Several firms that paint stage scenery and large panels have asked us for the same thing: one machine that works along a row of stations, paints with a brush, and moves heavy panels between jobs. They run two shifts, do their own repairs and pay for every stoppage. I want a six-axis arm on a floor track about 5 m long, with a brush mount on its flange. Plan for 300 a year.

It carries 210 kg, with the load's centre up to 200 mm in front of the flange and 200 mm off its axis, and holds that at any reach for as long as the job takes. The wrist centre must reach 2.4 m from the arm's upright axis. The carriage needs 3 m of travel, covered in under 4 s with full load. It must return to a taught spot within 0.5 mm, track included. If the control fails at full speed, the carriage and the first three arm axes must still stop mechanically. A fitter must be able to change any motor with the arm on its track, and reset that axis's zero there.

Track and cables get a floor strip of 6 × 1.8 m. The floor is up to 20 mm out of level, takes M20 anchors, and allows 4 tonnes for the whole machine. Expect paint dust and drips. The flange is ISO 9409-1-160 with M10 holes. The brush is a round size 24, its tip at least 350 mm ahead of the flange. Our existing cabinet supplies servo drives at 400 V and brakes at 24 V; the site has 6 bar air. We have welding, machining, sheet metal, electronics and assembly in house, and regular suppliers for forgings, iron and light-alloy castings, mouldings, gears, hydraulics, heat treatment, springs and coatings.

**Design reasoning**

**What 210 kg does at full stretch**

The load weighs 2,060 N. I set the reach at 350 + 1,250 + 1,101 = 2,701 mm to the wrist centre, and the flange 230 mm further out.

- Shoulder (A2): 2,060 × (1.25 + 1.10 + 0.23 + 0.20) = 5.7 kN m. The links add about 5.4 kN m by estimate, so 11.1 in all.
- Tilt on the track, arm sideways: 2,060 × 3.13 = 6.4 kN m from the load and about 7.1 from the links. Over 772 mm between the roller tracks that is 17.5 kN. Arm, carriage and load weigh 19 kN, so one rail carries 27 kN and the other is lifted by 8 kN. The carriage must be held down as well as up.
- Wrist: 2,060 × √(0.43² + 0.20²) = 980 N m on A4 and A5, and 2,060 × 0.20 = 410 N m on A6.

**Four choices that set the layout**

| Choice | Alternative at the brief's limits | Taken |
|---|---|---|
| Carriage guide | Ball blocks carry 27 kN, but circulate any paint grit that passes their wipers | Twelve rollers on flat rails; eccentric studs take up play |
| Track drive | A 50 mm screw, 4 m long, whirls near 330 rpm; 3 m in 4 s needs over 1,200 rpm at 40 mm lead | Rack and pinion |
| Shoulder balance | None: 11.1 kN m against a 4.5 kN m drive. One coil spring: 27 mm wire, about 840 mm long, reaching 450 mm behind its pivot | Oil cylinder on nitrogen, about 220 mm behind its pivot |
| Wrist motors | Three of 11.5 kg at the wrist add about 470 N m at A2, which has about 100 to spare | Behind the elbow, driving through nested shafts |

**A track that stays straight and clean**

Two 120 × 200 × 8 tubes stand on twelve M20 studs, with about 40 mm of upward adjustment for the floor. The rail seats are ground after welding. Each rail overhangs its seat by 50 mm, so rollers run above, below and against its edge. Two dowels hold each rail in line. Folded covers keep drips off the running strip.

The energy chain lies beside the beam, so the strip is 1,540 mm wide and 5,270 mm long.

**Balancing the shoulder**

The cylinder has a 70 mm bore and a 35 mm rod: 2,886 mm² × 13.3 MPa = 38 kN with the link arm level. Its lever about A2 is then 194 mm, which gives 7.4 kN m. With the link upright its line passes through A2 and it turns nothing, as wanted. Two 1 l accumulators let the pressure fall to 84 bar there. Part way, the balance fades faster than the load: with the link arm raised 35° it gives 29.3 kN × 190 mm = 5.6 kN m, and raised 50° 26.9 kN × 162 mm = 4.4 kN m. Two accumulators of 0.75 l, at 60 to 115 bar, would give only 4.3 kN m at 35° and leave the motor 5.5, against 4.5 rated.

The balance must not be too strong either. With the link arm level and the forearm folded back 155°, the loaded arm asks for only 11.1 − 1.91 × 4.2 = 3.1 kN m, and the motor holds 7.4 − 3.1 = 4.3 the other way.

**Three shafts through one forearm**

Tubes of 40 and 25 mm and a 15 mm bar run inside one another. The bar is 958 mm long and would whirl near 2,000 rpm, yet turns at 3,000, so a bush half way steadies it. Splined ends let the whole wrist slide off forwards.

**Drive against demand**

| Axis | Needed | Rated / peak |
|---|---|---|
| E1 | 1.93 t at 1.5 m/s²: 2.9 kN | 4 / 8 kN |
| A1 | about 3,400 kg m² to 1.34 rad/s in 0.5 s: 9.1 kN m | 3.9 / 10 kN m |
| A2 | 11.1 − 7.4 = 3.7 kN m held at full stretch; with the forearm level, about 9.8 − 5.6 = 4.2 with the link arm raised 35° and 8.6 − 4.4 = 4.2 at 50°; 4.4 at most, the load tilted furthest out | 4.5 / 12 kN m |
| A3 | load, tilted likewise, 2.06 × 1.575 = 3.24, + wrist 1.0 = about 4.24 kN m held | 4.2 / 11 kN m |
| A4 | 980 N m, about 1,010 with the parts it turns | 1,100 / 2,400 N m |
| A5 | 980 N m, about 1,010 with its own parts | 1,090 / 1,530 N m |
| A6 | 410 N m | 600 / 1,300 N m |

The main motors give 24 N m and the wrist motors 9 N m. At A2, 24 × 236 = 5.7 kN m before losses. Each reducer's own main bearings carry its joint; at A5 a ball bearing in the fork's other arm helps. A1's see the 13.5 kN m of tilt, which its supplier must confirm.

**Pieces, materials and processes**

At 300 a year sand castings suit the hollow links: patterns are modest and cores give closed sections. They need draft, 3 mm of stock on seats, and core openings.

| Pieces | Material | Process and what it asks |
|---|---|---|
| Beam, deck, aprons, cheeks | S235 | Sawn or cut, welded; seats finished afterwards |
| Guide rails | C45 | Sawn, hardened, ground all round to 119 × 39 |
| Base, column, swing body | Ductile iron | Sand-cast, milled |
| Link arm, forearm, fork, wrist covers | A356-T6 | Sand-cast; light beyond A2 |
| Wrist housing, fork flange, motor plates | 6061-T6 | Turned or milled |
| Shafts, pulleys, bearing housings | C45 | Turned; teeth and splines cut |
| Piston rod | 42CrMo4 | Turned, hardened, ground, chromed |
| Stop lug, stop lever, clamp ring | 450 HB plate | Flat-cut |
| Covers and brackets | Sheet steel | Laser-cut and bent, or spun |
| Cable liner and bush | Acetal | Turned, rounded mouths |
| Brush disc and tubes | 6061-T6 | Turned; sawn |

The clamp ring matters. Twelve M16 screws pull about 125 kN each at A3, and a bare head would press the aluminium at 125,000 / 212 = 590 MPa. The ring spreads this to about 100 MPa.

Motors, reducers, rack, rollers, mitre gears, belts, accumulators and the energy chain are bought.

**Stopping without the control**

- Carriage, its mass rounded up: ½ × 2,000 × 1.45² = 2.1 kJ, and about 0.4 in the motor's rotor, against 2.8 kJ in two buffers.
- A1 and A2: about 3.4 and 3.2 kJ by estimate, with the load's centre 200 mm beyond the flange and the motors' rotors included, against 100 kN × 42 mm = 4.2 kJ in a folding steel tube.
- A3: about 1.4 kJ, against 1.9.

These sums take the drives as dead. A2's, still pushing at its peak, would add 12 / 0.265 × 0.042 = 1.9 kJ, more than its tube has left. Before release the cut-off times must be worked out, and the buffers enlarged if they are too long.

The servo drives cap A1 at 77°/s, and A2 and A3 at 75. At the 86, 76 and 82°/s that their motors reach at 3,000 rpm, the three would bring 4.2, 3.3 and 1.7 kJ, which is too thin for A1 on estimated energies; the cap leaves it 0.8 of that. Before release the tubes must pass a crash at the capped speed with full load.

A1 turns 185° each way, more than a fixed stop allows. A lug on the column therefore throws a trailing lever onto one of two buffers.

**Cables and hoses**

The chain brings power, data, tool signals and air to a box on the base. The harness rises through A1's hollow centre, with 0.65 m to take 185° of twist, then runs in a conduit outside the arm, where a fitter can reach it. Motor leads end in plugs.

**Building it and mending it**

Weld and grind the beam, level it, align and dowel the rails, then run the carriage on from one end. Column, A1 reducer and base go on as a unit, followed by link arm, counterbalance, the motors of A1 and A2, the forearm, its four motors and the shafts. The wrist is built on a bench and slid on over the shafts; brush, harness and lids come last.

Each motor comes off by four screws. For A4 and A5 the belt is slackened first, and for A4 to A6 the wrist is propped. For A2 and A3 the link arm is first stood upright, where the counterbalance turns nothing, and the arm is propped, because the brake leaves with the motor, and the reducer is drained. E1's gearbox is drained too. Every axis has a zeroing cartridge over a notch in the next link.

**Check against the brief**

| Target | Verdict |
|---|---|
| 210 kg at the stated offset | Moved within the peak torques; the motors' heat over a shift is to be tested, as A3 is over its rating with the forearm level, and A2 and A5 have little margin |
| Hold at any reach | Missed by calculation at A3: 4.24 kN m against 4.2 rated; it needs a higher ratio, up to 240 at 75°/s. A2, at 4.4 of 4.5, and A4 and A5 are too close to call until the arm's masses are worked out from the model |
| Reach 2.4 m | Met: 2.70 m |
| Travel 3 m in under 4 s | Met by calculation: 3.34 m of travel, 3 m in about 3 s |
| Return within 0.5 mm | To be worked out, then tested: the rack has 0.2 mm of backlash, and the reducers' lost motion at full reach comes on top |
| Mechanical stops | To be tested, once the drives' push is worked out; without it the carriage's buffers have about a tenth to spare, A1's about a fifth by estimate |
| Motor change and zeroing in place | Met as drawn: four screws a motor, a cartridge on all seven axes |
| 6 × 1.8 m strip | Met: 5.27 × 1.54 m |
| 20 mm out of level, M20 anchors | Met: about 40 mm of adjustment, 24 anchor holes |
| Under 4 t | Met by estimate: 3.45 t |
| Paint dust and drips | Covers and seals provided; to be tested |
| Flange, 400 V, 24 V, air | Met: six M10 on 160 mm, 400 V motors, 24 V brakes, air led to the forearm |
| Brush tip 350 mm ahead | Met: 410 mm |
| Two shifts | Not shown: the life of reducers, rollers and rack must be worked out from the buyers' duty cycle |

Weak spots that stay open: the arm's crash tubes are scrap after one hit, so spares must be at hand. The lower rollers have only 20 mm beside the beam, so they come out only with the carriage run off the track's end; the buyers must be asked whether they can bear that stoppage, or these rollers put on bolted blocks like the side ones. The harness twist in A1 needs a life test.

design.py (build123d, millimetres) builds the pieces and their assembly, and ends with product, the parts list, where each made piece names the folder of its shop programs. Its other words: bodies: what moves as one, the first standing still; joins: how the copies of a body hold; joints: a tree, each at 0 in the pose drawn; stops: copies that meet at the end of a range; loops: pins that close a linkage; couples: gears, screws, belts and cables; followers: pushed along until they touch; order: each copy with the way it comes from, and how far; show: about six seconds of the product at work; stands: false if it is held, hung or bolted down; mounted: what a wall, door or bench holds; pushed: stays until it is moved on; yearly: how many are made in a year; spec: the ratings, loads, sizes and flows of such a product; drives: what moves each axis; tools: tool points with their payload; unit: two parts of one bought reducer or screw; harnesses: wires and cables with their ends, holds and runs, cut to length. Part 1 of 5:

FILE: design.py
"""Six-axis 210 kg arm on a 5 m floor track, with a brush on its flange."""

import math
from bisect import bisect
from dataclasses import dataclass, replace
from functools import cache
from itertools import accumulate

from build123d import *


# ---------------------------------------------------------------- axes
DECK = 500  # top of the carriage
SHOULDER_X, SHOULDER_Z = 350, 750
LINK_LENGTH, FOREARM_LENGTH, FOREARM_DROP, FLANGE_X = 1250, 1100, -55, 230
POSE = {"E1": 0, "A1": -30, "A2": -40, "A3": 95, "A4": -36, "A5": -60, "A6": 19}
LIMITS = {"E1": (-215, 3122), "A1": (-185, 185), "A2": (-146, 0), "A3": (-119, 155), "A4": (-350, 350), "A5": (-125, 125), "A6": (-350, 350)}

# Each link has its frame: x along the link, y along A2.
WORLD = Location()
BASE = Pos(0, 0, DECK)
COLUMN = BASE * Rot(0, 0, POSE["A1"])
LINK = COLUMN * Pos(SHOULDER_X, 0, SHOULDER_Z) * Rot(0, POSE["A2"], 0)
FOREARM = LINK * Pos(LINK_LENGTH, 0, 0) * Rot(0, POSE["A3"], 0)
WRIST_CENTRE = Pos(FOREARM_LENGTH, 0, FOREARM_DROP)
FORK = FOREARM * WRIST_CENTRE * Rot(POSE["A4"], 0, 0)
SWING = FORK * Rot(0, POSE["A5"], 0)
HAND = SWING * Rot(POSE["A6"], 0, 0)

# ---------------------------------------------------------------- standard sizes
STOCK = 3  # machining stock on castings
DRAFT = 1.5
PILOT_PLAY = 0.1  # off the diameter of a spigot
SLIP = 0.04  # off the diameter of a shaft
PRESS = 0.02  # interference of a pressed seat
RACE_FIT, WIDE_RACE_FIT = 0.006, 0.012  # k5 shafts in bearings with C3 clearance, to 20 and from 35; housings that turn and the forearm's are N6, the others K6 and drawn at size
LEAD = 0.5  # lead-in chamfer
PITCH = {3: 0.5, 4: 0.7, 5: 0.8, 6: 1, 8: 1.25, 10: 1.5, 12: 1.75, 14: 2, 16: 2, 20: 2.5, 24: 3}
CLEARANCE = {3: 3.4, 4: 4.5, 5: 5.5, 6: 6.6, 8: 9, 10: 11, 12: 13.5, 16: 17.5, 20: 22, 24: 25}
HEAD = {3: 5.5, 4: 7, 5: 8.5, 6: 10, 8: 13, 10: 16, 12: 18, 16: 24}
COUNTERBORE = {5: 10, 6: 11, 8: 15, 10: 18, 12: 20, 16: 26}
HEX_KEY = {3: 2.5, 4: 3, 5: 4, 6: 5, 8: 6, 10: 8, 12: 10, 16: 14}
SPANNER = {4: 7, 5: 8, 6: 10, 12: 18, 20: 30, 24: 36}
NUT_HEIGHT = {4: 3.2, 5: 4.7, 6: 5.2, 12: 10.8, 20: 18, 24: 21.5}
WASHER = {6: (6.4, 12), 10: (10.5, 20), 16: (17, 40)}
DRILL_POINT = 0.3  # of the diameter, at 118 degrees
WAYS = {"+X": (1, 0, 0), "-X": (-1, 0, 0), "+Y": (0, 1, 0), "-Y": (0, -1, 0), "+Z": (0, 0, 1), "-Z": (0, 0, -1)}
CUT, KEEP = Mode.SUBTRACT, Mode.INTERSECT


# ---------------------------------------------------------------- features
def facing(way, x=0, y=0, z=0, turn=0):
    """The plane through a point that looks one way; its own x lies along X, or along Y if it looks along X."""
    plane = Plane((x, y, z), x_dir=WAYS["+Y" if "X" in way else "+X"], z_dir=WAYS[way])
    return Plane(plane.location * Rot(0, 0, turn))


def polar(radius, angle):
    return radius * math.cos(math.radians(angle)), radius * math.sin(math.radians(angle))


def ring(d, count, start=0):
    return tuple(polar(d / 2, start + 360 * k / count) for k in range(count))


def grid(xs, ys):
    return tuple((x, y) for x in xs for y in ys)


def row(count, pitch):
    return tuple((k - (count - 1) / 2) * pitch for k in range(count))


def rectangle(x0, x1, y0, y1, radius=0):
    return [(x0, y0, radius), (x1, y0, radius), (x1, y1, radius), (x0, y1, radius)]


def square(size, radius=0):
    return rectangle(-size / 2, size / 2, -size / 2, size / 2, radius)


def both_sides(half):
    """An outline from its right half."""
    return [*half, *[(-x, *rest) for x, *rest in reversed(half)]]


def octagon(width, height, cut_x, cut_y, radius=0):
    x, y = width / 2, height / 2
    return both_sides([(x - cut_x, -y, radius), (x, cut_y - y, radius), (x, y - cut_y, radius), (x - cut_x, y, radius)])


def outline(corners):
    """A sketch through corners (x, y) or (x, y, radius)."""
    with BuildSketch() as sketch:
        Polygon(*[corner[:2] for corner in corners], align=None)
        for x, y, *radius in corners:
            if any(radius):
                fillet(sketch.vertices().sort_by_distance((x, y, 0))[0], radius[0])
    return sketch.sketch


def slab(shape, z0, z1, at=Plane.XY, mode=Mode.ADD, taper=0):
    """Extrudes corners or a sketch from z0 to z1 above a plane."""
    sketch = outline(shape) if isinstance(shape, list) else shape
    extrude(at.offset(z0) * sketch, z1 - z0, taper=taper, mode=mode)


def turned(profile, at=Plane.XY, mode=Mode.ADD):
    """Revolves corners (radius, z) about a plane's normal."""
    sketch = Plane(at.origin, x_dir=at.x_dir, z_dir=-at.y_dir) * outline(profile)
    revolve(sketch, Axis(at.origin, at.z_dir), mode=mode)


def disc(d, z0, z1, at=Plane.XY, mode=Mode.ADD, bore=0):
    turned(rectangle(bore / 2, d / 2, z0, z1), at, mode)


def boss(d, z0, z1, at=Plane.XY, mode=Mode.ADD, edge=0):
    """A drafted boss, d across at its top z1."""
    turned([(0, z0), (d / 2 + abs(z1 - z0) * math.tan(math.radians(DRAFT)), z0), (d / 2, z1, edge), (0, z1)], at, mode)


def steps(start, *lengths, way=1):
    """Corners of a turned outside (way 1) or bore (way -1) from z = start through (diameter, to z); edges are chamfered."""
    corners, z = [], start
    for k, (d, to) in enumerate(lengths):
        before = (d - lengths[k - 1][0]) * way / 2 if k else math.inf
        after = (d - lengths[k + 1][0]) * way / 2 if k + 1 < len(lengths) else math.inf
        corners += [(d / 2 - way * LEAD, z), (d / 2, z + LEAD)] if d and before > LEAD else [(d / 2, z)]
        corners += [(d / 2, to - LEAD), (d / 2 - way * LEAD, to)] if d and after > LEAD else [(d / 2, to)]
        z = to
    return corners


@dataclass(frozen=True)
class Round:
    """A turned shape from z = start: steps (diameter, to z) of its outside and of its bore."""

    start: float
    outside: tuple
    bore: tuple = ()

    @property
    def end(self):
        return self.outside[-1][1]

    def profile(self):
        return steps(self.start, *self.outside) + steps(self.start, *(self.bore or [(0, self.end)]), way=-1)[::-1]


class Placed:
    def moved(self, place):
        """The same feature, seen from the piece that its unit is mounted on."""
        return replace(self, at=Plane((place.location if isinstance(place, Plane) else place) * self.at.location))


@dataclass(frozen=True)
class Holes(Placed):
    """Holes into a face, full size to depth: drilled, tapped or reamed; head is a counterbore (d, depth), fine the pitch of a fine thread."""

    at: Plane
    spots: tuple
    d: float
    depth: float
    kind: str = "drill"
    head: tuple = ()
    fine: float = 0

    @property
    def pitch(self):
        return self.fine or PITCH[self.d]

    @property
    def drill(self):
        """Diameter and depth of the drill that comes first."""
        if self.kind == "tap":
            return round(self.d - self.pitch + 0.001, 1), self.depth + 3 * self.pitch
        if self.kind == "ream":
            return self.d - (0.5 if self.d > 13 else 0.2), self.depth + 2
        return self.d, self.depth

    def profile(self):
        core, deep = self.drill
        corners = [(0, STOCK + 1), (self.head[0] / 2, STOCK + 1), (self.head[0] / 2, -self.head[1]), (self.d / 2, -self.head[1])] if self.head else [(0, 1), (self.d / 2, 1)]
        if self.kind != "drill":
            corners += [(self.d / 2, -self.depth), (core / 2, -self.depth)]
        return corners + [(core / 2, -deep), (0, -deep - DRILL_POINT * core)]

    def threads(self):
        ends = [[tuple(self.at.from_local_coords((x, y, z))) for z in (0, -self.depth)] for x, y in self.spots]
        return [{"male": False, "d": self.d, "pitch": self.pitch, "from": a, "to": b} for a, b in ends]


@dataclass(frozen=True)
class Seat(Placed):
    """A milled round face (depth 0) or a bore with a lead-in, over a cast opening that is inner across."""

    at: Plane
    d: float
    depth: float = 0
    inner: float = 0
    spots = ((0, 0),)

    def profile(self):
        r = self.d / 2
        if not self.depth:
            return rectangle(0, r, 0, STOCK + 1)
        return [(0, 0), (r + LEAD, 0), (r, -LEAD), (r, -self.depth), (0, -self.depth)]


@dataclass(frozen=True)
class SealLead(Placed):
    """A slender lead-in that opens a bore to a mouth wider than the seal that goes in."""

    at: Plane
    spots: tuple
    d: float
    mouth: float
    angle: float = 30

    @property
    def depth(self):
        return (self.mouth - self.d) / 2 / math.tan(math.radians(self.angle))

    def profile(self):
        return [(0, 0), (self.mouth / 2, 0), (self.d / 2, -self.depth), (0, -self.depth)]


@dataclass(frozen=True)
class Bolts(Placed):
    """Screws across a joint face that looks toward their heads, which bear grip above it, on a washer so thick, and are sunk so deep."""

    at: Plane
    spots: tuple
    d: int
    length: float
    grip: float
    sunk: float = 0
    washer: float = 0

    def clear(self):
        thick = self.grip - self.washer + self.sunk
        return Holes(self.at.offset(thick), self.spots, CLEARANCE[self.d], thick + 1, head=(COUNTERBORE[self.d] + 4 * bool(self.washer), self.sunk) if self.sunk else ())

    def tapped(self, through=0):
        return Holes(self.at, self.spots, self.d, (through or self.length - self.grip) + 2 * PITCH[self.d], "tap")

    def through(self, sheet):
        """Clearance holes in the sheet under the joint face, for nuts behind it."""
        return Holes(self.at, self.spots, CLEARANCE[self.d], sheet + 1)

    def nuts(self, frame, sheet):
        return [frame * self.at.location * Pos(x, y, -sheet - NUT_HEIGHT[self.d]) * make_nut(self.d) for x, y in self.spots]

    def washers(self, *frames):
        return [frame * self.at.location * Pos(x, y, self.grip - self.washer) * make_ring(*WASHER[self.d], self.washer) for frame in frames for x, y in self.spots]

    def screws(self, *frames):
        return [frame * self.at.location * Pos(x, y, self.grip) * make_screw(self.d, self.length) for frame in frames for x, y in self.spots]


CENTRE = ((0, 0),)


def machine(*features):
    """Cuts seats and patterns of holes."""
    for feature in features:
        with BuildPart(mode=Mode.PRIVATE) as tool:
            turned(feature.profile())
        with Locations(*[feature.at.location * Pos(x, y) for x, y in feature.spots]):
            add(tool.part, mode=CUT)


# ---------------------------------------------------------------- sculpted bodies
def section_wire(x, y0, y1, z0, z1, n, mid, slope):
    """The outline across X at x: y0 to y1 wide at height mid, z0 to z1 high. n: 2 an ellipse, 6 nearly square; (above, below) if they differ."""
    y, half, edges = (y0 + y1) / 2, (y1 - y0) / 2, []
    for high, power in zip((z1 - mid, z0 - mid), n):
        lean = min(slope * abs(high), 0.6 * half)
        turns = [k * math.pi / 400 for k in range(401)]
        rise = [abs(math.sin(t)) ** (2 / power) if 0 < k < 400 else 0 for k, t in enumerate(turns)]
        fine = [Vector(x, y + (half - lean * r) * math.copysign(abs(math.cos(t)) ** (2 / power), math.cos(t)), mid + high * r) for t, r in zip(turns, rise)]
        run = [0, *accumulate((b - a).length for a, b in zip(fine, fine[1:]))]
        spots = [(bisect(run, s := run[-1] * k / 12) - 1, s) for k in range(1, 12)]
        points = [fine[0], *(fine[i] + (fine[i + 1] - fine[i]) * ((s - run[i]) / (run[i + 1] - run[i])) for i, s in spots), fine[-1]]
        ways = [Vector(0, -lean, way * high).normalized() * (run[-1] / 12) for way in (1, -1)]
        edges.append(Edge.make_spline(points, ways, parameters=list(range(13)), scale=False))
    return Wire(edges)


def even(rows, count=24):
    """Rows at even steps, on curves that pass through the given ones and never overshoot them."""
    flat = [(*r[:5], *(r[5] if isinstance(r[5], tuple) else (r[5], r[5])), r[6]) for r in rows]
    gaps = [math.hypot(b[0] - a[0], max(abs(v - u) for u, v in zip(a[1:5], b[1:5]))) for a, b in zip(flat, flat[1:])]
    rates = [[(v - u) / h for u, v in zip(a, b)] for a, b, h in zip(flat, flat[1:], gaps)]
    slopes = [rates[0], *([2 * p * q / (p + q) if p * q > 0 else 0 for p, q in zip(a, b)] for a, b in zip(rates, rates[1:])), rates[-1]]
    out = []
    for i in range(count):
        s, k = i * sum(gaps) / (count - 1), 0
        while k < len(gaps) - 1 and s > gaps[k]:
            s, k = s - gaps[k], k + 1
        t, h = s / gaps[k], gaps[k]
        r = [(1 + 2 * t) * (1 - t) ** 2 * a + t * (1 - t) ** 2 * h * p + t * t * (3 - 2 * t) * b + t * t * (t - 1) * h * q for a, b, p, q in zip(flat[k], flat[k + 1], slopes[k], slopes[k + 1])]
        out.append((*r[:5], (r[5], r[6]), r[7]))
    return out


def sculpt(rows, wall=0, at=Plane.XY, mode=Mode.ADD):
    """Lofts a body along X through rows (x, y0, y1, z0, z1, n, mid), drafted from mid; with wall, the room inside it."""
    def around(rows, k):
        return rows[max(k - 1, 0)], rows[min(k + 1, len(rows) - 1)]

    inset = []
    for k, r in enumerate(rows):
        a, b = around(rows, k)
        inset.append((r[0], *(r[i] + wall * math.hypot(1, (b[i] - a[i]) / (b[0] - a[0])) * (1 if i % 2 else -1) for i in range(1, 5)), *r[5:]))
    rows, wires = even(inset), []
    for k, r in enumerate(rows):
        a, b = around(rows, k)
        steep = min(math.hypot(1, max(abs(b[1] - a[1]), abs(b[2] - a[2])) / (b[0] - a[0])), 4)
        wires.append(at * section_wire(*r, math.tan(math.radians(DRAFT)) * steep))
    add(Solid.make_loft(wires), mode=mode)


def folded(corners, thickness, z0, z1, at=Plane.XY):
    """Sheet that lies left of a line of corners, bent to an inside radius of one thickness, from z0 to z1."""
    points = [Vector(*corner) for corner in corners]
    lefts = [Vector(0, 0, 1).cross(b - a).normalized() for a, b in zip(points, points[1:])]
    right, left = [], []
    for point, a, b in zip(points, [lefts[0], *lefts], [*lefts, lefts[-1]]):
        turn, far = a.cross(b).Z, point + (a + b) * (thickness / (1 + a.dot(b)))
        radii = (0, 0) if abs(turn) < 1e-6 else (2, 1) if turn > 0 else (1, 2)
        right.append((point.X, point.Y, radii[0] * thickness))
        left.append((far.X, far.Y, radii[1] * thickness))
    slab(right + left[::-1], z0, z1, at)


# ---------------------------------------------------------------- standard parts
def hexagon(across):
    return list(ring(across / math.cos(math.pi / 6), 6))


@cache
def make_screw(d, length):
    with BuildPart() as part:
        turned([(0, -length), (d / 2 - 0.6, -length), (d / 2, 0.6 - length), (d / 2, 0), (HEAD[d] / 2, 0), (HEAD[d] / 2, 0.9 * d), (HEAD[d] / 2 - 0.09 * d, d), (0, d)])
        slab(hexagon(HEX_KEY[d]), 0.45 * d, d, mode=CUT)
    return part.part


def hex_head(across, height, bore=0):
    corner = across * 0.58
    slab(hexagon(across), 0, height)
    turned([(bore / 2, 0), (across / 2 - 0.1, 0), (corner, corner / 10), (corner, height - corner / 10), (across / 2 - 0.1, height), (bore / 2, height)], mode=KEEP)


@cache
def make_hex_bolt(d, length, head):
    with BuildPart() as part:
        hex_head(SPANNER[d], head)
        disc(d, -length, 0)
    return part.part


@cache
def make_nut(d):
    with BuildPart() as part:
        hex_head(SPANNER[d], NUT_HEIGHT[d], d)
    return part.part


@cache
def make_ring(bore, d, width):
    """A washer, a bush or a length of tube."""
    with BuildPart() as part:
        disc(d, 0, width, bore=bore)
    return part.part


@cache
def make_stud(d, length, key=0):
    """A threaded rod, or with a key's size a set screw."""
    with BuildPart() as part:
        disc(d, -length, 0)
        if key:
            slab(hexagon(key), -key, 0, mode=CUT)
    return part.part


@cache
def make_round(shape):
    with BuildPart() as part:
        turned(shape.profile())
    return part.part


def make_dowel(d, length):
    return make_round(Round(0, ((d, length),)))


# ---------------------------------------------------------------- servo motors: flange face at z = 0, shaft toward -z
@dataclass(frozen=True)
class Motor:
    size: int
    length: int
    spigot: int
    shaft: int
    shaft_length: int
    bolts: Bolts
    sockets: tuple  # mouths of the power and the resolver socket
    socket_way: str
    play: float  # off the spigot's diameter

    @property
    def stack(self):
        """Where the stator begins, and where stator, brake and resolver end."""
        return 24, self.length - 82, self.length - 48, self.length - 18


KEYS = {19: (6, 2.8), 32: (10, 3.3), 40: (12, 3.3)}  # DIN 6885: width, and depth in the hub
MAIN_MOTOR = Motor(190, 240, 180, 32, 58, Bolts(Plane.XY, ring(215, 4, 45), 12, 35, 14), ((119, -26, 120), (119, -26, 178)), "-Y", PILOT_PLAY)
WRIST_MOTOR = Motor(140, 190, 110, 19, 40, Bolts(Plane.XY, ring(145, 4, 45), 8, 30, 12), ((102, -22, 118), (102, 22, 118)), "-Z", SLIP)


def shaft_key(shaft, z0, z1, at=Plane.XY, mode=Mode.ADD):
    """A parallel key on a shaft, or the keyway in a hub."""
    width, depth = KEYS[shaft]
    side, top = (0, 0) if mode == CUT else (SLIP / 2, 0.3)
    slab(rectangle(0, shaft / 2 + depth - top, side - width / 2, width / 2 - side), z0, z1, at, mode)


@cache
def make_motor_housing(motor):
    front, stator, brake, resolver = motor.stack
    size, cap = motor.size, motor.length - 40
    with BuildPart() as part:
        slab(square(size, size / 8), 0, cap)
        for seam in (front, stator):
            slab(outline(square(size + 2)) - outline(square(size - 3, size / 8)), seam, seam + 2, mode=CUT)
        notch = motor.bolts.spots[0][0] - 1.2 * motor.bolts.d
        for turn in range(0, 360, 90):
            slab(rectangle(notch, size, notch, size, motor.bolts.d), motor.bolts.grip, cap, facing("+Z", turn=turn), CUT)
        slab(octagon(size - 16, size - 16, size / 4, size / 4, 8), cap, motor.length - 4, taper=8)
        disc(size / 5, motor.length - 4, motor.length)
        turned(Round(-3.5, ((motor.spigot - motor.play, 1),)).profile())
        for x, y, z in motor.sockets:
            mouth = facing(motor.socket_way, x, y, z)
            elbow = mouth.offset(-22).origin
            slab(square(27, 5), size / 2 - 2, x + 14, facing("+X", 0, elbow.Y, elbow.Z))
            disc(23, -12, 0, mouth)
        turned([(0, -4), (20, -4), (20, front), (size / 4 + 1, front), (size / 4 + 1, stator), (0.35 * size, stator), (0.35 * size, brake), (12.5, brake),
                (12.5, resolver - 18), (26, resolver - 18), (26, resolver + 2), (0, resolver + 2)], mode=CUT)
        machine(motor.bolts.clear())
    return part.part


@cache
def make_motor_rotor(motor):
    front, stator, brake, resolver = motor.stack
    with BuildPart() as part:
        turned(Round(-motor.shaft_length, ((motor.shaft - SLIP, -4), (40 - SLIP, front + 0.1), (motor.size / 2, stator - 0.1), (25 - SLIP, resolver))).profile())
        shaft_key(motor.shaft, 3 - motor.shaft_length, -7)
        machine(shaft_end(motor.shaft_length))
    return part.part


def shaft_end(length):
    return Holes(facing("-Z", z=-length), CENTRE, 6, 18, "tap")


def make_motor_brake(motor):
    front, stator, brake, resolver = motor.stack
    with BuildPart() as part:
        disc(0.7 * motor.size, stator, brake, bore=26)
        disc(motor.size, stator + 6, stator + 9, mode=CUT, bore=0.6 * motor.size)
    return part.part


def make_resolver(motor):
    with BuildPart() as part:
        disc(52, motor.stack[3] - 18, motor.stack[3], bore=26)
    return part.part


# ---------------------------------------------------------------- reducers: output face at z = 0, case toward +z
@dataclass(frozen=True)
class Reducer:
    carrier_d: int
    bore: int
    case: Round
    case_bolts: Bolts
    carrier_bolts: Bolts
    oil_ways: tuple = ()  # where they run through the carrier

    @property
    def through_bolted(self):
        """Its carrier's screws go in from behind, into the link."""
        return self.carrier_bolts.at.z_dir.Z > 0

    def race(self, play):
        """Steps of the carrier's outside, or with play of the case's bore: two main bearings, and the pin ring between them."""
        start, end, d = self.case.start, min(self.case.end, self.case.start + 0.4 * self.carrier_d), self.carrier_d
        third = (end - start) / 3
        return ((d - PILOT_PLAY + play, start + third + play), (d - 16 + play, end - third - play), (d - PILOT_PLAY + play, end - 8 + play))


def under(z=0):
    return facing("-Z", z=z)


A1_GEAR = Reducer(400, 138, Round(20, ((450, 120), (520, 150), (460 - PILOT_PLAY, 158))), Bolts(under(150), ring(490, 20, 9), 12, 50, 30), Bolts(under(), ring(330, 12, 15), 16, 50, 26), ((-110, 0),))
A2_GEAR = Reducer(320, 64, Round(10, ((346, 22), (395, 47), (350 - PILOT_PLAY, 62), (340, 142))), Bolts(under(47), ring(372, 20, 9), 12, 50, 25), Bolts(under(), ring(286, 16, 11.25), 16, 60, 36), grid(row(2, 90), [-108]))
A3_GEAR = Reducer(250, 34, Round(12, ((276, 30), (325, 55), (280 - PILOT_PLAY, 70), (270, 128))), Bolts(under(55), ring(303, 16, 11.25), 12, 50, 25), Bolts(under(), ring(196, 12, 15), 16, 60, 36, washer=10), grid(row(2, 124), [0]))
A4_GEAR = Reducer(160, 56, Round(6, ((200, 31), (236, 46), (190 - PILOT_PLAY, 78))), Bolts(under(46), ring(218, 20, 9), 8, 130, 15), Bolts(Plane.XY, ring(104, 12, 15), 10, 70, 48, 14))
A5_GEAR = Reducer(140, 40, Round(6, ((160 - PILOT_PLAY, 54), (190, 62))), Bolts(Plane.XY.offset(54), ring(175, 14), 8, 20, 8), Bolts(Plane.XY, ring(100, 10, 18), 10, 55, 41, 13))
A6_GEAR = Reducer(124, 40, Round(10, ((182, 30), (144 - PILOT_PLAY, 42), (136, 68))), Bolts(under(30), ring(164, 12, 15), 8, 25, 11, 9), Bolts(under(), ring(76, 8, 22.5), 10, 30, 16, 11))


@cache
def make_reducer_case(gear, nose=0):
    """nose: how far an input bearing's housing stands out."""
    with BuildPart() as part:
        turned(replace(gear.case, bore=(*gear.race(0.08), (gear.carrier_d + 4, gear.case.end))).profile())
        if nose:
            turned(Round(gear.case.end - 4, ((gear.carrier_d + 8, gear.case.end + 2), (50, nose)), ((20, nose),)).profile())
        if gear is A2_GEAR:
            machine(Holes(Plane.XY.offset(nose), ring(300, 4), 20, 14))  # oil ways to the link arm's drain plug
        if gear is A3_GEAR:
            turned(A3_CAP.profile())
        machine(gear.case_bolts.clear())
    return part.part


@cache
def make_reducer_carrier(gear):
    with BuildPart() as part:
        race = gear.race(0)
        turned(Round(0, race, ((gear.bore, race[-1][1]),)).profile())
        if gear is A1_GEAR:
            turned(Round(race[-1][1] - 1, ((170, CENTRE_GEAR_Z[0]), (2 * A1_MOTOR_OFFSET - INPUT_GEAR_D - 1, CENTRE_GEAR_Z[1])), ((gear.bore, CENTRE_GEAR_Z[1]),)).profile())
            turned(Round(CENTRE_GEAR_Z[0], ((SEALS["A1"][0], CENTRE_TUBE_END),), ((gear.bore, CENTRE_TUBE_END),)).profile())
        if gear.oil_ways:
            machine(Holes(under(), gear.oil_ways, OIL_WAY, race[-1][1]))
        machine(gear.carrier_bolts.clear() if gear.through_bolted else gear.carrier_bolts.tapped())
    return part.part


A1_MOTOR_OFFSET, INPUT_GEAR_D, CENTRE_GEAR_Z = 185, 62, (170, 195)  # A1's centre gear turns on the carrier, and is drawn as one with it
CENTRE_TUBE_END = 256  # keeps the harness off that gear, and runs in a seal under the column's floor
OIL_WAY = 8
# A1 to A3 and both bevel gear chambers of the wrist run in gear oil ISO VG 150, behind these lip seals; A4 to A6 come sealed and greased.
SEALS = {"A1": (150, 180, 15), "A3": (32, 47, 7), "Quill": (45, 62, 7), "Stub": (18, 26, 4), "Cartridge": (26, 42, 7), "Swing": (70, 90, 7)}  # DIN 3760: shaft, bore, width
FAST_SEALS = ("Quill", "Stub", "Cartridge")  # at 4 to 7 m/s: FKM, on lands that are induction-hardened to 55 HRC and plunge-ground
A3_CAP = Round(124, ((A3_GEAR.carrier_d + 8, 130), (60, 136)), ((36, 129), (SEALS["A3"][1], 136)))
INPUT_BOLT = Bolts(under(-MAIN_MOTOR.shaft_length), CENTRE, 6, 20, 9)
INPUT_SEAL = (6.7, 10, 1)  # A3's input gear is open to the oil, and its socket to the dry forearm: a bonded seal lies under its screw's head


@cache
def make_input_gear(reach, pilot=0, d=INPUT_GEAR_D):
    """A main reducer's input gear, keyed and screwed to the motor's shaft; its teeth, drawn as their pitch circle, end reach below the flange."""
    socket = MAIN_MOTOR.shaft_length + 1
    with BuildPart() as part:
        turned(Round(-reach, ((d, 22 - reach), (32, -socket))).profile())
        if pilot:
            turned(Round(-pilot, ((20 - SLIP, 1 - reach),)).profile())
        disc(48, -socket - 12, -4)
        disc(MAIN_MOTOR.shaft, -socket, -4, mode=CUT)
        shaft_key(MAIN_MOTOR.shaft, -socket, -4, mode=CUT)
        machine(replace(INPUT_BOLT, sunk=max(reach, pilot) - MAIN_MOTOR.shaft_length - INPUT_BOLT.grip).clear())
    return part.part


# ---------------------------------------------------------------- small bought fittings
CONDUIT_D, BUNDLE_D, HARNESS_D, CLAMP_HEIGHT = 67, 38, 29, 46
CLAMP_BOLTS = Bolts(Plane.XY, grid([0], row(2, 84)), 6, 70, 58, 30)


@cache
def make_clamp(bore):
    """Stands on z = 0; the conduit or bundle runs along x."""
    with BuildPart() as part:
        slab([(-50, 0), (50, 0), (50, 2 * CLAMP_HEIGHT, 44), (-50, 2 * CLAMP_HEIGHT, 44)], -18, 18, facing("+X"))
        disc(bore, -18, 18, facing("+X", z=CLAMP_HEIGHT), CUT)
        machine(CLAMP_BOLTS.clear())
    return part.part


CLIP_D = 5.4
CLIP_BOLT = Bolts(Plane.XY, ((0, 5),), 5, 12, 1.3)


def clip_eye(d):
    return 0, -d / 2 - 3.3, d / 2 + CLIP_BOLT.grip


@cache
def make_cable_clip(d):
    eye = clip_eye(d)
    with BuildPart() as part:
        slab(rectangle(-6, 6, eye[1], 11), 0, CLIP_BOLT.grip)
        disc(2 * eye[2] - 0.2, -6, 6, facing("+X", *eye))
        disc(d, -6, 6, facing("+X", *eye), CUT)
        machine(CLIP_BOLT.clear())
    return part.part


def clamp_pad(at, depth=40):
    slab(rectangle(-22, 22, -56, 56, 12), 0, -depth, at, taper=-5)


FITTING_HOLE = Holes(Plane.XY, CENTRE, 10, 15, "tap")
FITTING_THREAD = [{"male": True, "d": 10, "pitch": PITCH[10], "from": (0, 0, 0), "to": (0, 0, -10)}]
PORT_THREAD = [{**FITTING_THREAD[0], "pitch": 1}]
SPOT_FACE, SKIN = 24, 1.5  # a plug in a casting seals on a spot face, so far under the skin


def port(at, depth=15, spot_face=SPOT_FACE):
    """An oil port, ISO 9974-1 M10 x 1."""
    return Holes(at, CENTRE, 10, depth, "tap", (spot_face, 0) if spot_face else (), fine=1)


@cache
def make_oil_plug():
    with BuildPart() as part:
        turned(Round(-10, ((10, 0), (22, 5))).profile())
        slab(hexagon(6), 0, 5, mode=CUT)
    return part.part


FLUSH_PLUG = (16, 8)


def plug_hole(at, depth, head=()):
    """For a sunk taper plug M16 x 1.5, which seals in its thread."""
    return Holes(at, CENTRE, FLUSH_PLUG[0], depth, "tap", head, 1.5)


@cache
def make_flush_plug():
    with BuildPart() as part:
        turned(Round(-SKIN - FLUSH_PLUG[1], ((FLUSH_PLUG[0], -SKIN),)).profile())
        slab(hexagon(8), -SKIN - 4, 0, mode=CUT)
    return part.part


@cache
def make_lip_seal(name):
    """Its open side, toward the oil, is +z."""
    shaft, bore, width = SEALS[name]
    r, rim, wall = shaft / 2, bore / 2 + 0.1, (bore - shaft) / 8
    with BuildPart() as part:
        turned([(r + 0.4, 0), (rim, 0), (rim, width), (rim - wall, width), (rim - wall, wall), (r + 1.4 * wall, wall), (r + 1.4 * wall, 0.9 * width), (r + 0.4, 0.9 * width), (r - 0.2, 0.7 * width), (r + 0.4, 0.4 * width)])
    return part.part


# With A2 at -90, A3 at 90 and the other axes at 0, each gauge's feeler stands over a notch in the next link.
SHORT_FEELER, FEELER, LONG_FEELER, FEELER_GAP = 14, 36, 74, 1
HOLDER_WIDTH, HOLDER_FOOT, HOLDER_NOSE, HOLDER_STEP = 20, 32, 14, 5


@dataclass(frozen=True)
class Holder:
    """A bar that stands on one link, and carries a gauge out over the next."""

    height: float
    reach: float

    @property
    def gauge(self):
        return facing("+Z", self.reach, 0, self.height)

    @property
    def bolts(self):
        return Bolts(Plane.XY, grid(row(2, 16), [0]), 6, self.height + 10, self.height)

    def holes(self):
        return self.bolts.clear(), replace(FITTING_HOLE, at=self.gauge, depth=self.height)


A4_HOLDER, A6_HOLDER = Holder(20, 68), Holder(15, 52)


def holder_pad(at):
    slab(rectangle(-HOLDER_FOOT / 2, HOLDER_FOOT / 2, -12, 12, 4), 0, -24, at, taper=-3)


def feeler_way(at, length):
    return Holes(at, CENTRE, 5.2, length)


def notch(at):
    return Holes(at, CENTRE, 6, 0.5)


@cache
def make_zero_gauge(feeler):
    """The capped seat that the zeroing probe screws onto, with its sprung feeler."""
    with BuildPart() as part:
        hex_head(22, 8)
        turned(Round(-feeler, ((5, -10), (10, 1), (16, 16), (20, 28))).profile())
    return part.part


def make_holder(holder):
    end = holder.reach + HOLDER_NOSE
    with BuildPart() as part:
        slab(rectangle(-HOLDER_FOOT / 2, end, -HOLDER_WIDTH / 2, HOLDER_WIDTH / 2), 0, holder.height)
        slab(rectangle(HOLDER_FOOT / 2, end, -HOLDER_WIDTH, HOLDER_WIDTH), 0, HOLDER_STEP, mode=CUT)
        machine(*holder.holes())
    return part.part


def make_a4_gauge_holder():
    return make_holder(A4_HOLDER)


def make_gauge_holder():
    return make_holder(A6_HOLDER)


OVERRUN = 1  # A1 to A3 meet their buffers so many degrees past the controller's limits
CRASH_BUFFER, CRASH_TUBE, CRASH_ENDS = (60, 80), (46, 54), (6, 14)
STOP_BUFFER, STOP_TUBE = (50, 50), (36, 44)  # A3's are smaller, and fold at 90 kN over 21 mm


@dataclass(frozen=True)
class Stop:
    """Two striking faces on one link, at angles about the joint, and two buffers so long on the other; they meet at a radius in the plane at y."""

    axis: str
    y: float
    radius: float
    faces: tuple
    length: float
    sense: int = 1  # -1 if the buffers are on the link nearer the base
    centre: tuple = (0, 0)  # x and z of the joint in the buffers' link

    def block(self, z0, z1, at):
        """One block between both faces."""
        slab([(*polar(self.radius + out, self.faces[k]), 5) for out, k in ((-26, 0), (30, 0), (30, 1), (-26, 1))], z0, z1, at)

    def strikers(self, corners, z0, z1):
        """A lug behind each face; corners: outward from the buffer's middle, and back from the face."""
        for way, face in zip((self.sense, -self.sense), self.faces):
            slab([(self.radius + out, way * back, *rest) for out, back, *rest in corners][::way], z0, z1, facing("-Y", turn=face))

    def ends(self):
        """Each buffer's way round the joint, and the plane whose x points at its tip."""
        return [(way, facing("-Y", self.centre[0], 0, self.centre[1], face + self.sense * limit - way * OVERRUN)) for way, face, limit in zip((self.sense, -self.sense), self.faces, LIMITS[self.axis])]

    def seats(self):
        return [Plane(at.location * facing("+Y" if way > 0 else "-Y", self.radius, -way * self.length, -self.y).location) for way, at in self.ends()]

    def lugs(self, corners, z0, z1, mode=Mode.ADD):
        """corners: outward from a buffer's middle, and back from its seat."""
        for way, at in self.ends():
            slab([(self.radius + out, -way * (self.length + back), *rest) for out, back, *rest in corners][::-way], z0, z1, at, mode)


@cache
def make_buffer(d, length):
    """A rubber buffer on an M10 stud."""
    with BuildPart() as part:
        turned([(0, -10), (5, -10), (5, 0), (d / 2, 0), (d / 2 - 3, length, 6), (0, length)])
    return part.part


@cache
def make_crash_buffer(size=CRASH_BUFFER, tube=CRASH_TUBE):
    """A steel tube between a foot with an M10 stud and a polyurethane cap."""
    (d, length), (foot, cap) = size, CRASH_ENDS
    with BuildPart() as part:
        turned([(0, -10), (5, -10), (5, 0), (d / 2, 0), (d / 2, foot), (0, foot)])
        disc(tube[1], foot, length - cap, bore=tube[0])
        turned([(3, length - cap), (d / 2, length - cap), (d / 2, length, 10), (3, length)])
    return part.part


# ---------------------------------------------------------------- track: along y, A1 over the origin
TRACK_START, TRACK_LENGTH = -900, 5100
TRACK_MIDDLE = TRACK_START + TRACK_LENGTH / 2
SIDES = [Pos(0, TRACK_MIDDLE) * Rot(0, 0, turn) for turn in (0, 180)]  # the two halves of the track are alike
FLOOR_X, FLOOR_WIDTH, FLOOR_LENGTH, FLOOR_THICK = 340, 460, 2634, 10
FLOOR_Y, FOOT_PITCH = FLOOR_LENGTH / 2 + 1, 930
FLOORS_AT = [side * at for side in SIDES for at in (Pos(FLOOR_X, -FLOOR_Y, FLOOR_THICK) * Rot(180, 0, 0), Pos(FLOOR_X, FLOOR_Y))]
FOOT_X, FOOT_ROWS, FOOT_PAD, FOOT_THICK, FOOT_STUD = 405, row(6, FOOT_PITCH), 130, 20, 120
ANCHOR_SPOTS = grid([110], [y - FLOOR_Y + side for y in FOOT_ROWS[3:] for side in row(2, 240)])  # one each side of each foot, outboard of the rail
SLEEPER = (900, 150, 20)
BEAM_X, BEAM_Z, BEAM_WIDTH, BEAM_HEIGHT, BEAM_WALL = 290, 70, 120, 200, 8
BEAM_TOP, BEAM_OUTER, BEAM_INNER = BEAM_Z + BEAM_HEIGHT, BEAM_X + BEAM_WIDTH / 2, BEAM_X - BEAM_WIDTH / 2
CROSS_TUBE = (80, 160, 6)
END_THICK = 12
SEAT_X, SEAT_WIDTH, SEAT_THICK = 300, 100, 24.5  # both seats are ground in one plane on the welded and straightened beam
RAIL_Z = BEAM_TOP + SEAT_THICK
RAIL_X, RAIL_WIDTH, RAIL_THICK = 281, 119, 39  # ground all round as a set, from 120 x 40
RAIL_PITCH, RAIL_GAP = 1235, 0.3
RAIL_LENGTH = RAIL_PITCH - RAIL_GAP
RAIL_ROWS = row(4, RAIL_PITCH)
RAIL_TOP, RAIL_EDGE = RAIL_Z + RAIL_THICK, RAIL_X + RAIL_WIDTH
RAILS_AT = [side * Pos(RAIL_X, y, RAIL_Z) for side in SIDES for y in RAIL_ROWS]
RAIL_BOLTS = Bolts(Plane.XY, grid([45], row(4, 300)), 16, 60, RAIL_THICK)
RAIL_DOWEL = (12, 60)  # two keep each rail in line; the seat bar is drilled and reamed through the rail, once that is aligned and screwed down
RAIL_DOWELS = Holes(Plane.XY.offset(RAIL_THICK), grid([RAIL_BOLTS.spots[0][0]], row(2, 1100)), RAIL_DOWEL[0], RAIL_THICK + 1, "ream")
GUARD_SHEET = 2
RAIL_COVER = [(0, RAIL_THICK), (26, RAIL_THICK), (26, 143), (116, 143)]
RAIL_COVER_BOLTS = Bolts(Plane.XY.offset(RAIL_THICK), grid([9], row(3, 500)), 6, 12, GUARD_SHEET)
MODULE, PINION_TEETH, RACK_TEETH, RACK_SIZE, BACKLASH = 4, 30, 320, 39, 0.2
RACK_PITCH = math.pi * MODULE
PINION_R = MODULE * PINION_TEETH / 2
PINION_X, PINION_Y = RACK_SIZE - MODULE + PINION_R - RAIL_X, 690
RACK_AT = Pos(-RAIL_X, PINION_Y + (RACK_TEETH / 2 - 58) * RACK_PITCH, RAIL_Z)  # its back lies against the rails' ground edges
RACK_BOLTS = Bolts(Plane.XY, grid([13], row(12, 340)), 10, 45, RACK_SIZE - 11, 11)
STOP_Y, STOP_DEPTH, STOP_THICK = 2 * RAIL_PITCH + 2, 120, 40
STOP_BOLTS = Bolts(Plane.XY, grid((-322, -278, 278, 322), [40]), 16, 45, STOP_THICK - 17, 17)
STOPS_AT = [side * Pos(0, STOP_Y, RAIL_Z) for side in SIDES]
# 2000 kg at 1.45 m/s carry 2.1 kJ, and two buffers take 2.8 kJ.
BUFFER_BLOCK, TRACK_BUFFER = (300, 50, 50), (100, 100)
TRIP_WAY, BUFFER_WAY = 25, 30  # the limit switch trips, and the buffers are met, so far past the controller's limits
BUFFER_HOLES = replace(FITTING_HOLE, at=facing("-Y", z=10), spots=grid(row(2, 220), [0]))
SWITCH_Y, SWITCH_Z = 125, 185
FLAG_SHEET, FLAG_LENGTH, FLAG_REACH, FLAG_TRAVEL = 3, 120, 40, 20  # a flag covers the switch over the buffers' whole stroke, and is set in its slots
FLAG = [(-FLAG_REACH, 25), (-FLAG_REACH, -25), (-FLAG_SHEET, -25), (-FLAG_SHEET, -65)]
FLAG_BOLTS = Bolts(facing("-X", z=-48), grid(row(2, 60), [0]), 6, 12, FLAG_SHEET + 1.6, washer=1.6)
FLAGS_AT = [Pos(-BEAM_OUTER, SWITCH_Y + y + out * (TRIP_WAY + FLAG_LENGTH / 2), SWITCH_Z) for y, out in zip(LIMITS["E1"], (-1, 1))]
BEAMS_AT = [side * Pos(BEAM_X, 0, BEAM_Z + BEAM_HEIGHT / 2) for side in SIDES]
BEAM_HOLES = [FLAG_BOLTS.moved(BEAMS_AT[1].inverse() * at).tapped(BEAM_WALL) for at in FLAGS_AT]
E1_NOTCH = facing("+Z", 257, 530, RAIL_Z)


@cache
def make_floor_plate():
    with BuildPart() as part:
        slab(rectangle(-FLOOR_WIDTH / 2, FLOOR_WIDTH / 2, -FLOOR_LENGTH / 2, FLOOR_LENGTH / 2, 5), 0, FLOOR_THICK)
        with Locations(*ANCHOR_SPOTS):
            Hole(CLEARANCE[20] / 2)
    return part.part


FOOT_HOLE = Holes(Plane.XY.offset(FOOT_THICK), CENTRE, 20, FOOT_THICK + 5, "tap")


@cache
def make_foot_pad():
    with BuildPart() as part:
        slab(square(FOOT_PAD, 10), 0, FOOT_THICK)
        machine(FOOT_HOLE)
    return part.part


@cache
def make_sleeper():
    length, width, thick = SLEEPER
    with BuildPart() as part:
        slab(rectangle(-length / 2, length / 2, -width / 2, width / 2, 20), 0, thick)
        with GridLocations(2 * FOOT_X, 1, 2, 1):
            Hole(CLEARANCE[20] / 2)
    return part.part


@cache
def make_box_tube(width, height, wall, length):
    """Along y, about the origin."""
    with BuildPart() as part:
        with BuildSketch(Plane.XZ):
            RectangleRounded(width, height, 2 * wall)
            RectangleRounded(width - 2 * wall, height - 2 * wall, wall, mode=CUT)
        extrude(amount=length / 2, both=True)
    return part.part


def make_beam_tube():
    with BuildPart() as part:
        add(make_box_tube(BEAM_WIDTH, BEAM_HEIGHT, BEAM_WALL, TRACK_LENGTH))
        machine(*BEAM_HOLES)
    return part.part


def make_cross_tube():
    return make_box_tube(*CROSS_TUBE, 2 * BEAM_INNER)


@cache
def make_end_plate():
    with BuildPart() as part:
        slab(both_sides([(BEAM_INNER - 10, 40, 12), (BEAM_INNER - 10, 0), (BEAM_OUTER, 0, 12), (BEAM_OUTER, BEAM_HEIGHT + 20, 12)]), 0, END_THICK)
        with Locations((0, 30)), GridLocations(2 * BEAM_X, 1, 2, 1):
            Hole(6)  # vents the tubes for welding
    return part.part


SEAT_AT = Pos(SEAT_X, 0, BEAM_TOP)
SEAT_DOWELS = [replace(RAIL_DOWELS, at=Plane.XY, depth=SEAT_THICK + 1).moved(SEAT_AT.inverse() * Pos(RAIL_X, y, RAIL_Z)) for y in RAIL_ROWS]


def seat_bar_holes(rack):
    """Tapped holes for rails and end stops; on one side those for the rack, on the other E1's notch."""
    bar = SEAT_AT.inverse()
    holes = [RAIL_BOLTS.moved(bar * Pos(RAIL_X, y, RAIL_Z)) for y in RAIL_ROWS]
    holes += [replace(STOP_BOLTS, spots=tuple((x, way * (STOP_Y + y)) for x, y in STOP_BOLTS.spots[2:])).moved(bar * Pos(0, 0, RAIL_Z)) for way in (1, -1)]
    holes += [RACK_BOLTS.moved(bar * SIDES[1].inverse() * RACK_AT)] * rack
    notches = [notch(E1_NOTCH).moved(bar * SIDES[0].inverse())] * (not rack)
    return [*[bolts.tapped(SEAT_THICK) for bolts in holes], *notches]


def make_seat_bar(rack=False):
    with BuildPart() as part:
        Box(SEAT_WIDTH, TRACK_LENGTH, SEAT_THICK, align=(Align.CENTER, Align.CENTER, Align.MIN))
        machine(*seat_bar_holes(rack), *SEAT_DOWELS)
    return part.part


def make_rack_seat_bar():
    return make_seat_bar(True)


@cache
def make_guide_rail():
    with BuildPart() as part:
        Box(RAIL_WIDTH, RAIL_LENGTH, RAIL_THICK, align=(Align.MIN, Align.CENTER, Align.MIN))
        machine(RAIL_BOLTS.clear(), RAIL_COVER_BOLTS.tapped(), RAIL_DOWELS)
    return part.part


@cache
def make_rail_cover():
    with BuildPart() as part:
        folded(RAIL_COVER, GUARD_SHEET, 0.5 - RAIL_LENGTH / 2, RAIL_LENGTH / 2 - 0.5, Plane.XZ)
        machine(RAIL_COVER_BOLTS.clear())
    return part.part


def make_rack():
    """Its back lies on x = 0."""
    flank, half, pitch_line = math.tan(math.radians(20)), RACK_TEETH * RACK_PITCH / 2, RACK_SIZE - MODULE
    tooth = [(pitch_line + high, side * (RACK_PITCH / 4 - high * flank)) for side, high in ((-1, -1.25 * MODULE), (-1, MODULE), (1, MODULE), (1, -1.25 * MODULE))]
    with BuildPart() as part:
        slab([(0, -half), (tooth[0][0], -half), *[(x, y + at) for at in row(RACK_TEETH, RACK_PITCH) for x, y in tooth], (tooth[0][0], half), (0, half)], 0, RACK_SIZE)
        machine(RACK_BOLTS.clear())
    return part.part


@cache
def make_end_stop():
    with BuildPart() as part:
        slab(both_sides([(RAIL_EDGE - 2, 0), (RAIL_EDGE - 2, STOP_DEPTH, 80)]), 0, STOP_THICK)
        machine(STOP_BOLTS.clear())
    return part.part


@cache
def make_buffer_block():
    with BuildPart() as part:
        Box(*BUFFER_BLOCK, align=(Align.CENTER, Align.MIN, Align.MIN))
        machine(BUFFER_HOLES)
    return part.part


@cache
def make_limit_flag():
    with BuildPart() as part:
        folded(FLAG, FLAG_SHEET, -FLAG_LENGTH / 2, FLAG_LENGTH / 2, Plane.XZ)
        with BuildSketch(FLAG_BOLTS.at), Locations(*FLAG_BOLTS.spots):
            SlotCenterToCenter(FLAG_TRAVEL, CLEARANCE[FLAG_BOLTS.d])
        extrude(amount=FLAG_SHEET, mode=CUT)
    return part.part


# ---------------------------------------------------------------- energy chain
CHAIN_X, CHAIN_WIDTH, CHAIN_HEIGHT, CHAIN_R, CHAIN_CHEEK, CHAIN_BAR = 815, 250, 82, 250, 16, 9
CHAIN_BEND_Y, LOWER_LINKS, BEND_LINKS, CHAIN_LINKS = 70, 18, 8, 29
CHAIN_KINK = 180 / BEND_LINKS
CHAIN_PITCH = 2 * CHAIN_R * math.sin(math.radians(CHAIN_KINK / 2))
TROUGH_SHEET, TROUGH_WIDTH, TROUGH_HEIGHT, TROUGH_LENGTH = 3, 304, 45, 1080
TROUGH = both_sides([(-TROUGH_WIDTH / 2, TROUGH_HEIGHT), (-TROUGH_WIDTH / 2, 0)])
BEARER, ANCHOR = (400, 80, 25), (400, 180, 30)
CHAIN_FIXED = Pos(CHAIN_X, CHAIN_BEND_Y + (LOWER_LINKS - 0.5) * CHAIN_PITCH + 70, ANCHOR[2])
CHAIN_MOVING = Pos(0, (CHAIN_LINKS - BEND_LINKS - 2 * LOWER_LINKS) * CHAIN_PITCH, 2 * CHAIN_R) * CHAIN_FIXED
CHAIN_BOLTS = Bolts(Plane.XY, grid(row(2, 200), [-70]), 6, 90, CHAIN_HEIGHT)
CHAIN_CLAMP = facing("+Z", y=55, turn=-90)
TROUGH_HOLE_XS, TROUGH_HOLE_YS = row(2, CHAIN_WIDTH + 16), row(2, TROUGH_LENGTH - 100)
TROUGH_BOLTS = Bolts(Plane.XY, grid(TROUGH_HOLE_XS, TROUGH_HOLE_YS), 6, 12, TROUGH_SHEET)
TROUGHS_Y = [CHAIN_FIXED.position.Y - ANCHOR[1] / 2 - (k + 0.5) * (TROUGH_LENGTH + 2) for k in range(2)]


def chain_angles(travel=0):
    """How far each hinge is bent, from the fixed end on."""
    lower = LOWER_LINKS - travel / (2 * CHAIN_PITCH)
    return [CHAIN_KINK * max(0, min(1, k - lower + 0.5, lower + BEND_LINKS - k + 0.5)) for k in range(1, CHAIN_LINKS)]


CHAIN_AT = list(accumulate(chain_angles(), lambda at, angle: at * Pos(0, -CHAIN_PITCH) * Rot(-angle, 0, 0), initial=Pos(CHAIN_X, CHAIN_BEND_Y + LOWER_LINKS * CHAIN_PITCH, ANCHOR[2] + CHAIN_HEIGHT / 2)))

@cache
def make_chain_link(outer, end=False):
    """From the origin one pitch toward -y. An outer link has eyes, an inner one pins, and an end link sleeves for two screws."""
    half, side = CHAIN_HEIGHT / 2, CHAIN_WIDTH / 2
    lap, inside, middle = side - CHAIN_CHEEK / 2, side - CHAIN_CHEEK, -CHAIN_PITCH / 2
    cheek = rectangle(2 - half - CHAIN_PITCH, half - 2, 2 - half, half - 2, 38)
    with BuildPart() as part:
        slab(cheek, *((lap + 0.2, side) if outer else (inside, lap - 0.2)), facing("+X"))
        slab(rectangle(middle - 4, middle + 4, -half, half), inside - 4, side, facing("+X"))
        for y in (0, -CHAIN_PITCH):
            if outer:
                disc(30.2, lap, side, facing("+X", y=y), CUT)
            else:
                disc(30, inside, side - 1, facing("+X", y=y))
        for z in (-half, half - CHAIN_BAR):
            slab(rectangle(0, inside - 0.3, middle - 26, middle + 26), z, z + CHAIN_BAR)
        if end:
            disc(16, -half, half, facing("+Z", CHAIN_BOLTS.spots[1][0], middle))
            disc(CLEARANCE[6], -half, half, facing("+Z", CHAIN_BOLTS.spots[1][0], middle), CUT)
        mirror(about=Plane.YZ)
    return part.part


@cache
def make_chain_trough():
    with BuildPart() as part:
        folded(TROUGH, TROUGH_SHEET, -TROUGH_LENGTH / 2, TROUGH_LENGTH / 2, Plane.XZ)
        machine(TROUGH_BOLTS.clear())
    return part.part


BEARER_HOLES = [replace(TROUGH_BOLTS, spots=grid(TROUGH_HOLE_XS, [0])).tapped()]
CHAIN_END_HOLES = [CHAIN_BOLTS.tapped(), CLAMP_BOLTS.moved(CHAIN_CLAMP).tapped()]
TRACK_EARTH = Bolts(facing("+Z", 110, 60), CENTRE, 6, 12, 1)
BEARER_X = FLOOR_X + FLOOR_WIDTH / 2 - CHAIN_X


def make_bearer(size, holes):
    """A bar that is welded to a floor plate's edge; its top is z = 0."""
    with BuildPart() as part:
        with Locations((BEARER_X, 0)):
            Box(*size, align=(Align.MIN, Align.CENTER, Align.MAX))
        machine(*holes)
    return part.part


@cache
def make_trough_bearer():
    return make_bearer(BEARER, BEARER_HOLES)


def make_chain_anchor():
    return make_bearer(ANCHOR, [*CHAIN_END_HOLES, TRACK_EARTH.tapped()])


# ---------------------------------------------------------------- carriage: a weldment of plates
DECK_WIDTH, DECK_LENGTH, DECK_THICK, DECK_HOLE = 1010, 960, 30, 360
DECK_SKIM = 1  # milled off under the base's four feet, after welding
DECK_UNDER = DECK + DECK_SKIM - DECK_THICK
DECK_PADS = [Seat(facing("+Z", x, y), 240) for x, y in ring(910, 4, 45)]
DECK_DRAINS = Holes(facing("+Z", z=DECK_SKIM), ring(640, 4), 9, DECK_THICK + 1)
BASE_BOLTS = tuple(polar(460, corner + side) for corner in range(45, 360, 90) for side in (-9, 9))
APRON_Y, APRON_THICK = 452, 25
APRON = [(190, 285, 40), (236, 342), (288, 378, 20), (288, 446, 8), (402, 446, 16), (402, 322), (492, 322, 8), (500, 410), (500, DECK_UNDER)]
CHEEK_X, CHEEK_THICK, LEG_Y = 402, 50, 385
CHEEK = [(270, 385, 40), (322, 330, 60), (335, 208, 12), (440, 208, 12), (APRON_Y, 322), (APRON_Y, DECK_UNDER)]
RIB_X, RIB_HEIGHT, RIB_THICK = 215, 110, 20
ROLLER_D, ROLLER_WIDTH, ROLLER_STUD, ROLLER_PLAY = 72, 29, 24, 0.02
ROLLER_THROW, ROLLER_GRIP = 1, 26  # each eccentric stud is turned until its roller bears on the rail, then locked by its nut
NUT_RECESS = (50, CHEEK_THICK - ROLLER_GRIP)
ROLLER_ZS = (RAIL_Z - ROLLER_D / 2 - ROLLER_PLAY, RAIL_TOP + ROLLER_D / 2)
CHEEK_HOLES = Holes(Plane.XY.offset(CHEEK_THICK), grid(row(2, 2 * LEG_Y), ROLLER_ZS), ROLLER_STUD, CHEEK_THICK + 1, "ream", NUT_RECESS)
CHEEKS_AT = [Rot(0, 0, turn) * facing("+X", CHEEK_X).location for turn in (0, 180)]
APRONS_AT = [Rot(0, 0, turn) * facing("-Y", y=-APRON_Y).location for turn in (0, 180)]
BLOCK_SIZE, BLOCK_EDGE = (90, 80, 50), 32
BLOCK_CENTRE = Vector(RAIL_EDGE + ROLLER_D / 2 + ROLLER_PLAY, -APRON_Y - APRON_THICK - BLOCK_SIZE[1] / 2, 356)
BLOCKS_AT = [Rot(0, 0, turn) * Pos(side * BLOCK_CENTRE.X, BLOCK_CENTRE.Y, BLOCK_CENTRE.Z) * Rot(0, 90 - 90 * side, 0) for turn in (0, 180) for side in (1, -1)]
BLOCK_BOLTS = Bolts(facing("-Y", y=BLOCK_SIZE[1] / 2), grid([38], row(2, 24)), 12, 100, BLOCK_SIZE[1])
BLOCK_HOLE = Holes(Plane.XY.offset(BLOCK_SIZE[2] / 2), CENTRE, ROLLER_STUD, BLOCK_SIZE[2] + 1, "ream", NUT_RECESS)
ROLLERS_AT = [cheek * Pos(x, y) for cheek in CHEEKS_AT for x, y in CHEEK_HOLES.spots] + [Pos(block.position) * Pos(0, 0, -BLOCK_SIZE[2] / 2) * Rot(0, 0, 90) for block in BLOCKS_AT]
BLOCK_DOWEL, DOWEL_XS, DOWEL_Z = (12, 30), row(2, 32), -10  # two in each block take its roller's 10 kN
BLOCK_DOWELS = [Holes(facing(way, 0, side * BLOCK_SIZE[1] / 2, DOWEL_Z), grid(DOWEL_XS, [0]), BLOCK_DOWEL[0], BLOCK_DOWEL[1] / 2 + 1, "ream") for way, side in (("+Y", 1), ("-Y", -1))]
APRON_DOWELS = Holes(Plane.XY.offset(APRON_THICK), grid([side * BLOCK_CENTRE.X + x for side in (1, -1) for x in DOWEL_XS], [BLOCK_CENTRE.Z + DOWEL_Z]), BLOCK_DOWEL[0], BLOCK_DOWEL[1] / 2, "ream")
APRON_HOLES = [APRON_DOWELS, *[BLOCK_BOLTS.moved(APRONS_AT[0].inverse() * block).tapped(APRON_THICK) for block in BLOCKS_AT[:2]]]
SHELF_Z, SHELF_THICK, SHELF_WIDTH, SHELF_END = 375, 30, 540, 850
STRIKER = (340, 20, 100)  # meets the far buffers
GEARBOX_AT = Pos(PINION_X, PINION_Y, SHELF_Z)
GEARBOX_BOLTS = Bolts(Plane.XY, grid((-60, 100), row(2, 260)), 16, 45, 20)
TRACK_MOTOR_AT = facing("+X", 195, 0, 104, turn=90)
PINION_Z, PINION_WIDTH, PINION_BORE = RAIL_Z + 1 - SHELF_Z, 40, 40
DECK_EDGE = facing("-X", -DECK_WIDTH / 2, 0, DECK - DECK_THICK / 2, turn=180)
GUARD_BOLTS = Bolts(Plane.XY, grid((-50, 130, 310), [0]), 6, 12, GUARD_SHEET)
GUARD_HOLES = grid([x + side for x in (25, 135, 245, 300) for side in row(2, 20)], [-50])
BAR_SIZE = (80, 385, 10)
BAR_BOLTS = Bolts(facing("+Z", -SWITCH_Y), grid(row(2, 44), [0]), 8, 25, BAR_SIZE[2])
SWITCH_BOLTS = Bolts(facing("+Z", -SWITCH_Y, SWITCH_Z - DECK_EDGE.origin.Z), grid(row(2, 30), [0]), 5, 20, BAR_SIZE[2])
SWITCH_REACH = DECK_WIDTH / 2 - BEAM_OUTER - FLAG_REACH - 5
DECK_HOLES = [Holes(Plane.XY, BASE_BOLTS, 24, DECK_THICK + 6, "tap"), *[bolts.moved(BASE.inverse() * DECK_EDGE.location).tapped() for bolts in (GUARD_BOLTS, BAR_BOLTS)]]
DECK_CLIPS = [*[facing("+Y", x, DECK_LENGTH / 2, -DECK_THICK / 2, 180) for x in row(4, -290)], facing("-X", -DECK_WIDTH / 2, 380, -DECK_THICK / 2, 180)]
PAN_BOLTS = Bolts(Plane.XY.offset(DECK_SKIM), ring(396, 4, 45), 6, 12, 1.5)
DECK_SPARES = Holes(facing("+Z", -482, -45, DECK_SKIM), grid([0], row(2, 90)), 22, DECK_THICK + 1)
DECK_HOLES += [DECK_SPARES, PAN_BOLTS.tapped(), *[CLIP_BOLT.moved(at).tapped() for at in DECK_CLIPS]]
ARM_TUBE, ARM_END, SADDLE_TUBE, SADDLE_LENGTH = (60, 60, 5), 955, (180, 60, 6), 280
SADDLE_HOLES = [holes.moved(facing("+Z", z=SADDLE_TUBE[1] / 2, turn=-90)) for holes in CHAIN_END_HOLES]


def make_deck_plate():
    with BuildPart() as part:
        slab(rectangle(-DECK_WIDTH / 2, DECK_WIDTH / 2, -DECK_LENGTH / 2, DECK_LENGTH / 2, 12), DECK_SKIM - DECK_THICK, DECK_SKIM)
        disc(DECK_HOLE, -DECK_THICK, DECK_SKIM, mode=CUT)
        machine(DECK_DRAINS, *DECK_PADS, *DECK_HOLES)
    return part.part


@cache
def make_apron():
    with BuildPart() as part:
        slab(both_sides(APRON), 0, APRON_THICK)
        machine(*APRON_HOLES)
    return part.part


@cache
def make_cheek():
    with BuildPart() as part:
        slab(both_sides(CHEEK), 0, CHEEK_THICK)
        machine(CHEEK_HOLES)
    return part.part


@cache
def make_deck_rib():
    with BuildPart() as part:
        slab(rectangle(-APRON_Y, APRON_Y, -RIB_HEIGHT, 0), 0, RIB_THICK)
    return part.part


SHELF_POST, GEARBOX_NECK, SPARE_NECK_X = facing("+Z", 435, 140), 132, 310
E1_GAUGE, TRACK_FEELER = E1_NOTCH.offset(SHELF_Z - RAIL_Z), SHELF_Z - RAIL_Z - FEELER_GAP
SHELF_HOLES = [GEARBOX_BOLTS.tapped(SHELF_THICK), FITTING_HOLE.moved(SHELF_POST), *[holes.moved(GEARBOX_AT.inverse()) for holes in (FITTING_HOLE.moved(E1_GAUGE), feeler_way(E1_GAUGE, SHELF_THICK + 1))]]


def make_drive_shelf():
    """About the pinion's axis."""
    with BuildPart() as part:
        slab(both_sides([(SHELF_WIDTH / 2, APRON_Y + APRON_THICK), (SHELF_WIDTH / 2, SHELF_END, 20)]), -SHELF_THICK, 0, facing("+Z", -PINION_X, -PINION_Y))
        for x in (0, SPARE_NECK_X):
            disc(GEARBOX_NECK + 4, -SHELF_THICK, 0, facing("+Z", x), CUT)
        machine(*SHELF_HOLES)
    return part.part


def make_striker():
    with BuildPart() as part:
        Box(*STRIKER, align=(Align.CENTER, Align.MIN, Align.MAX))
    return part.part
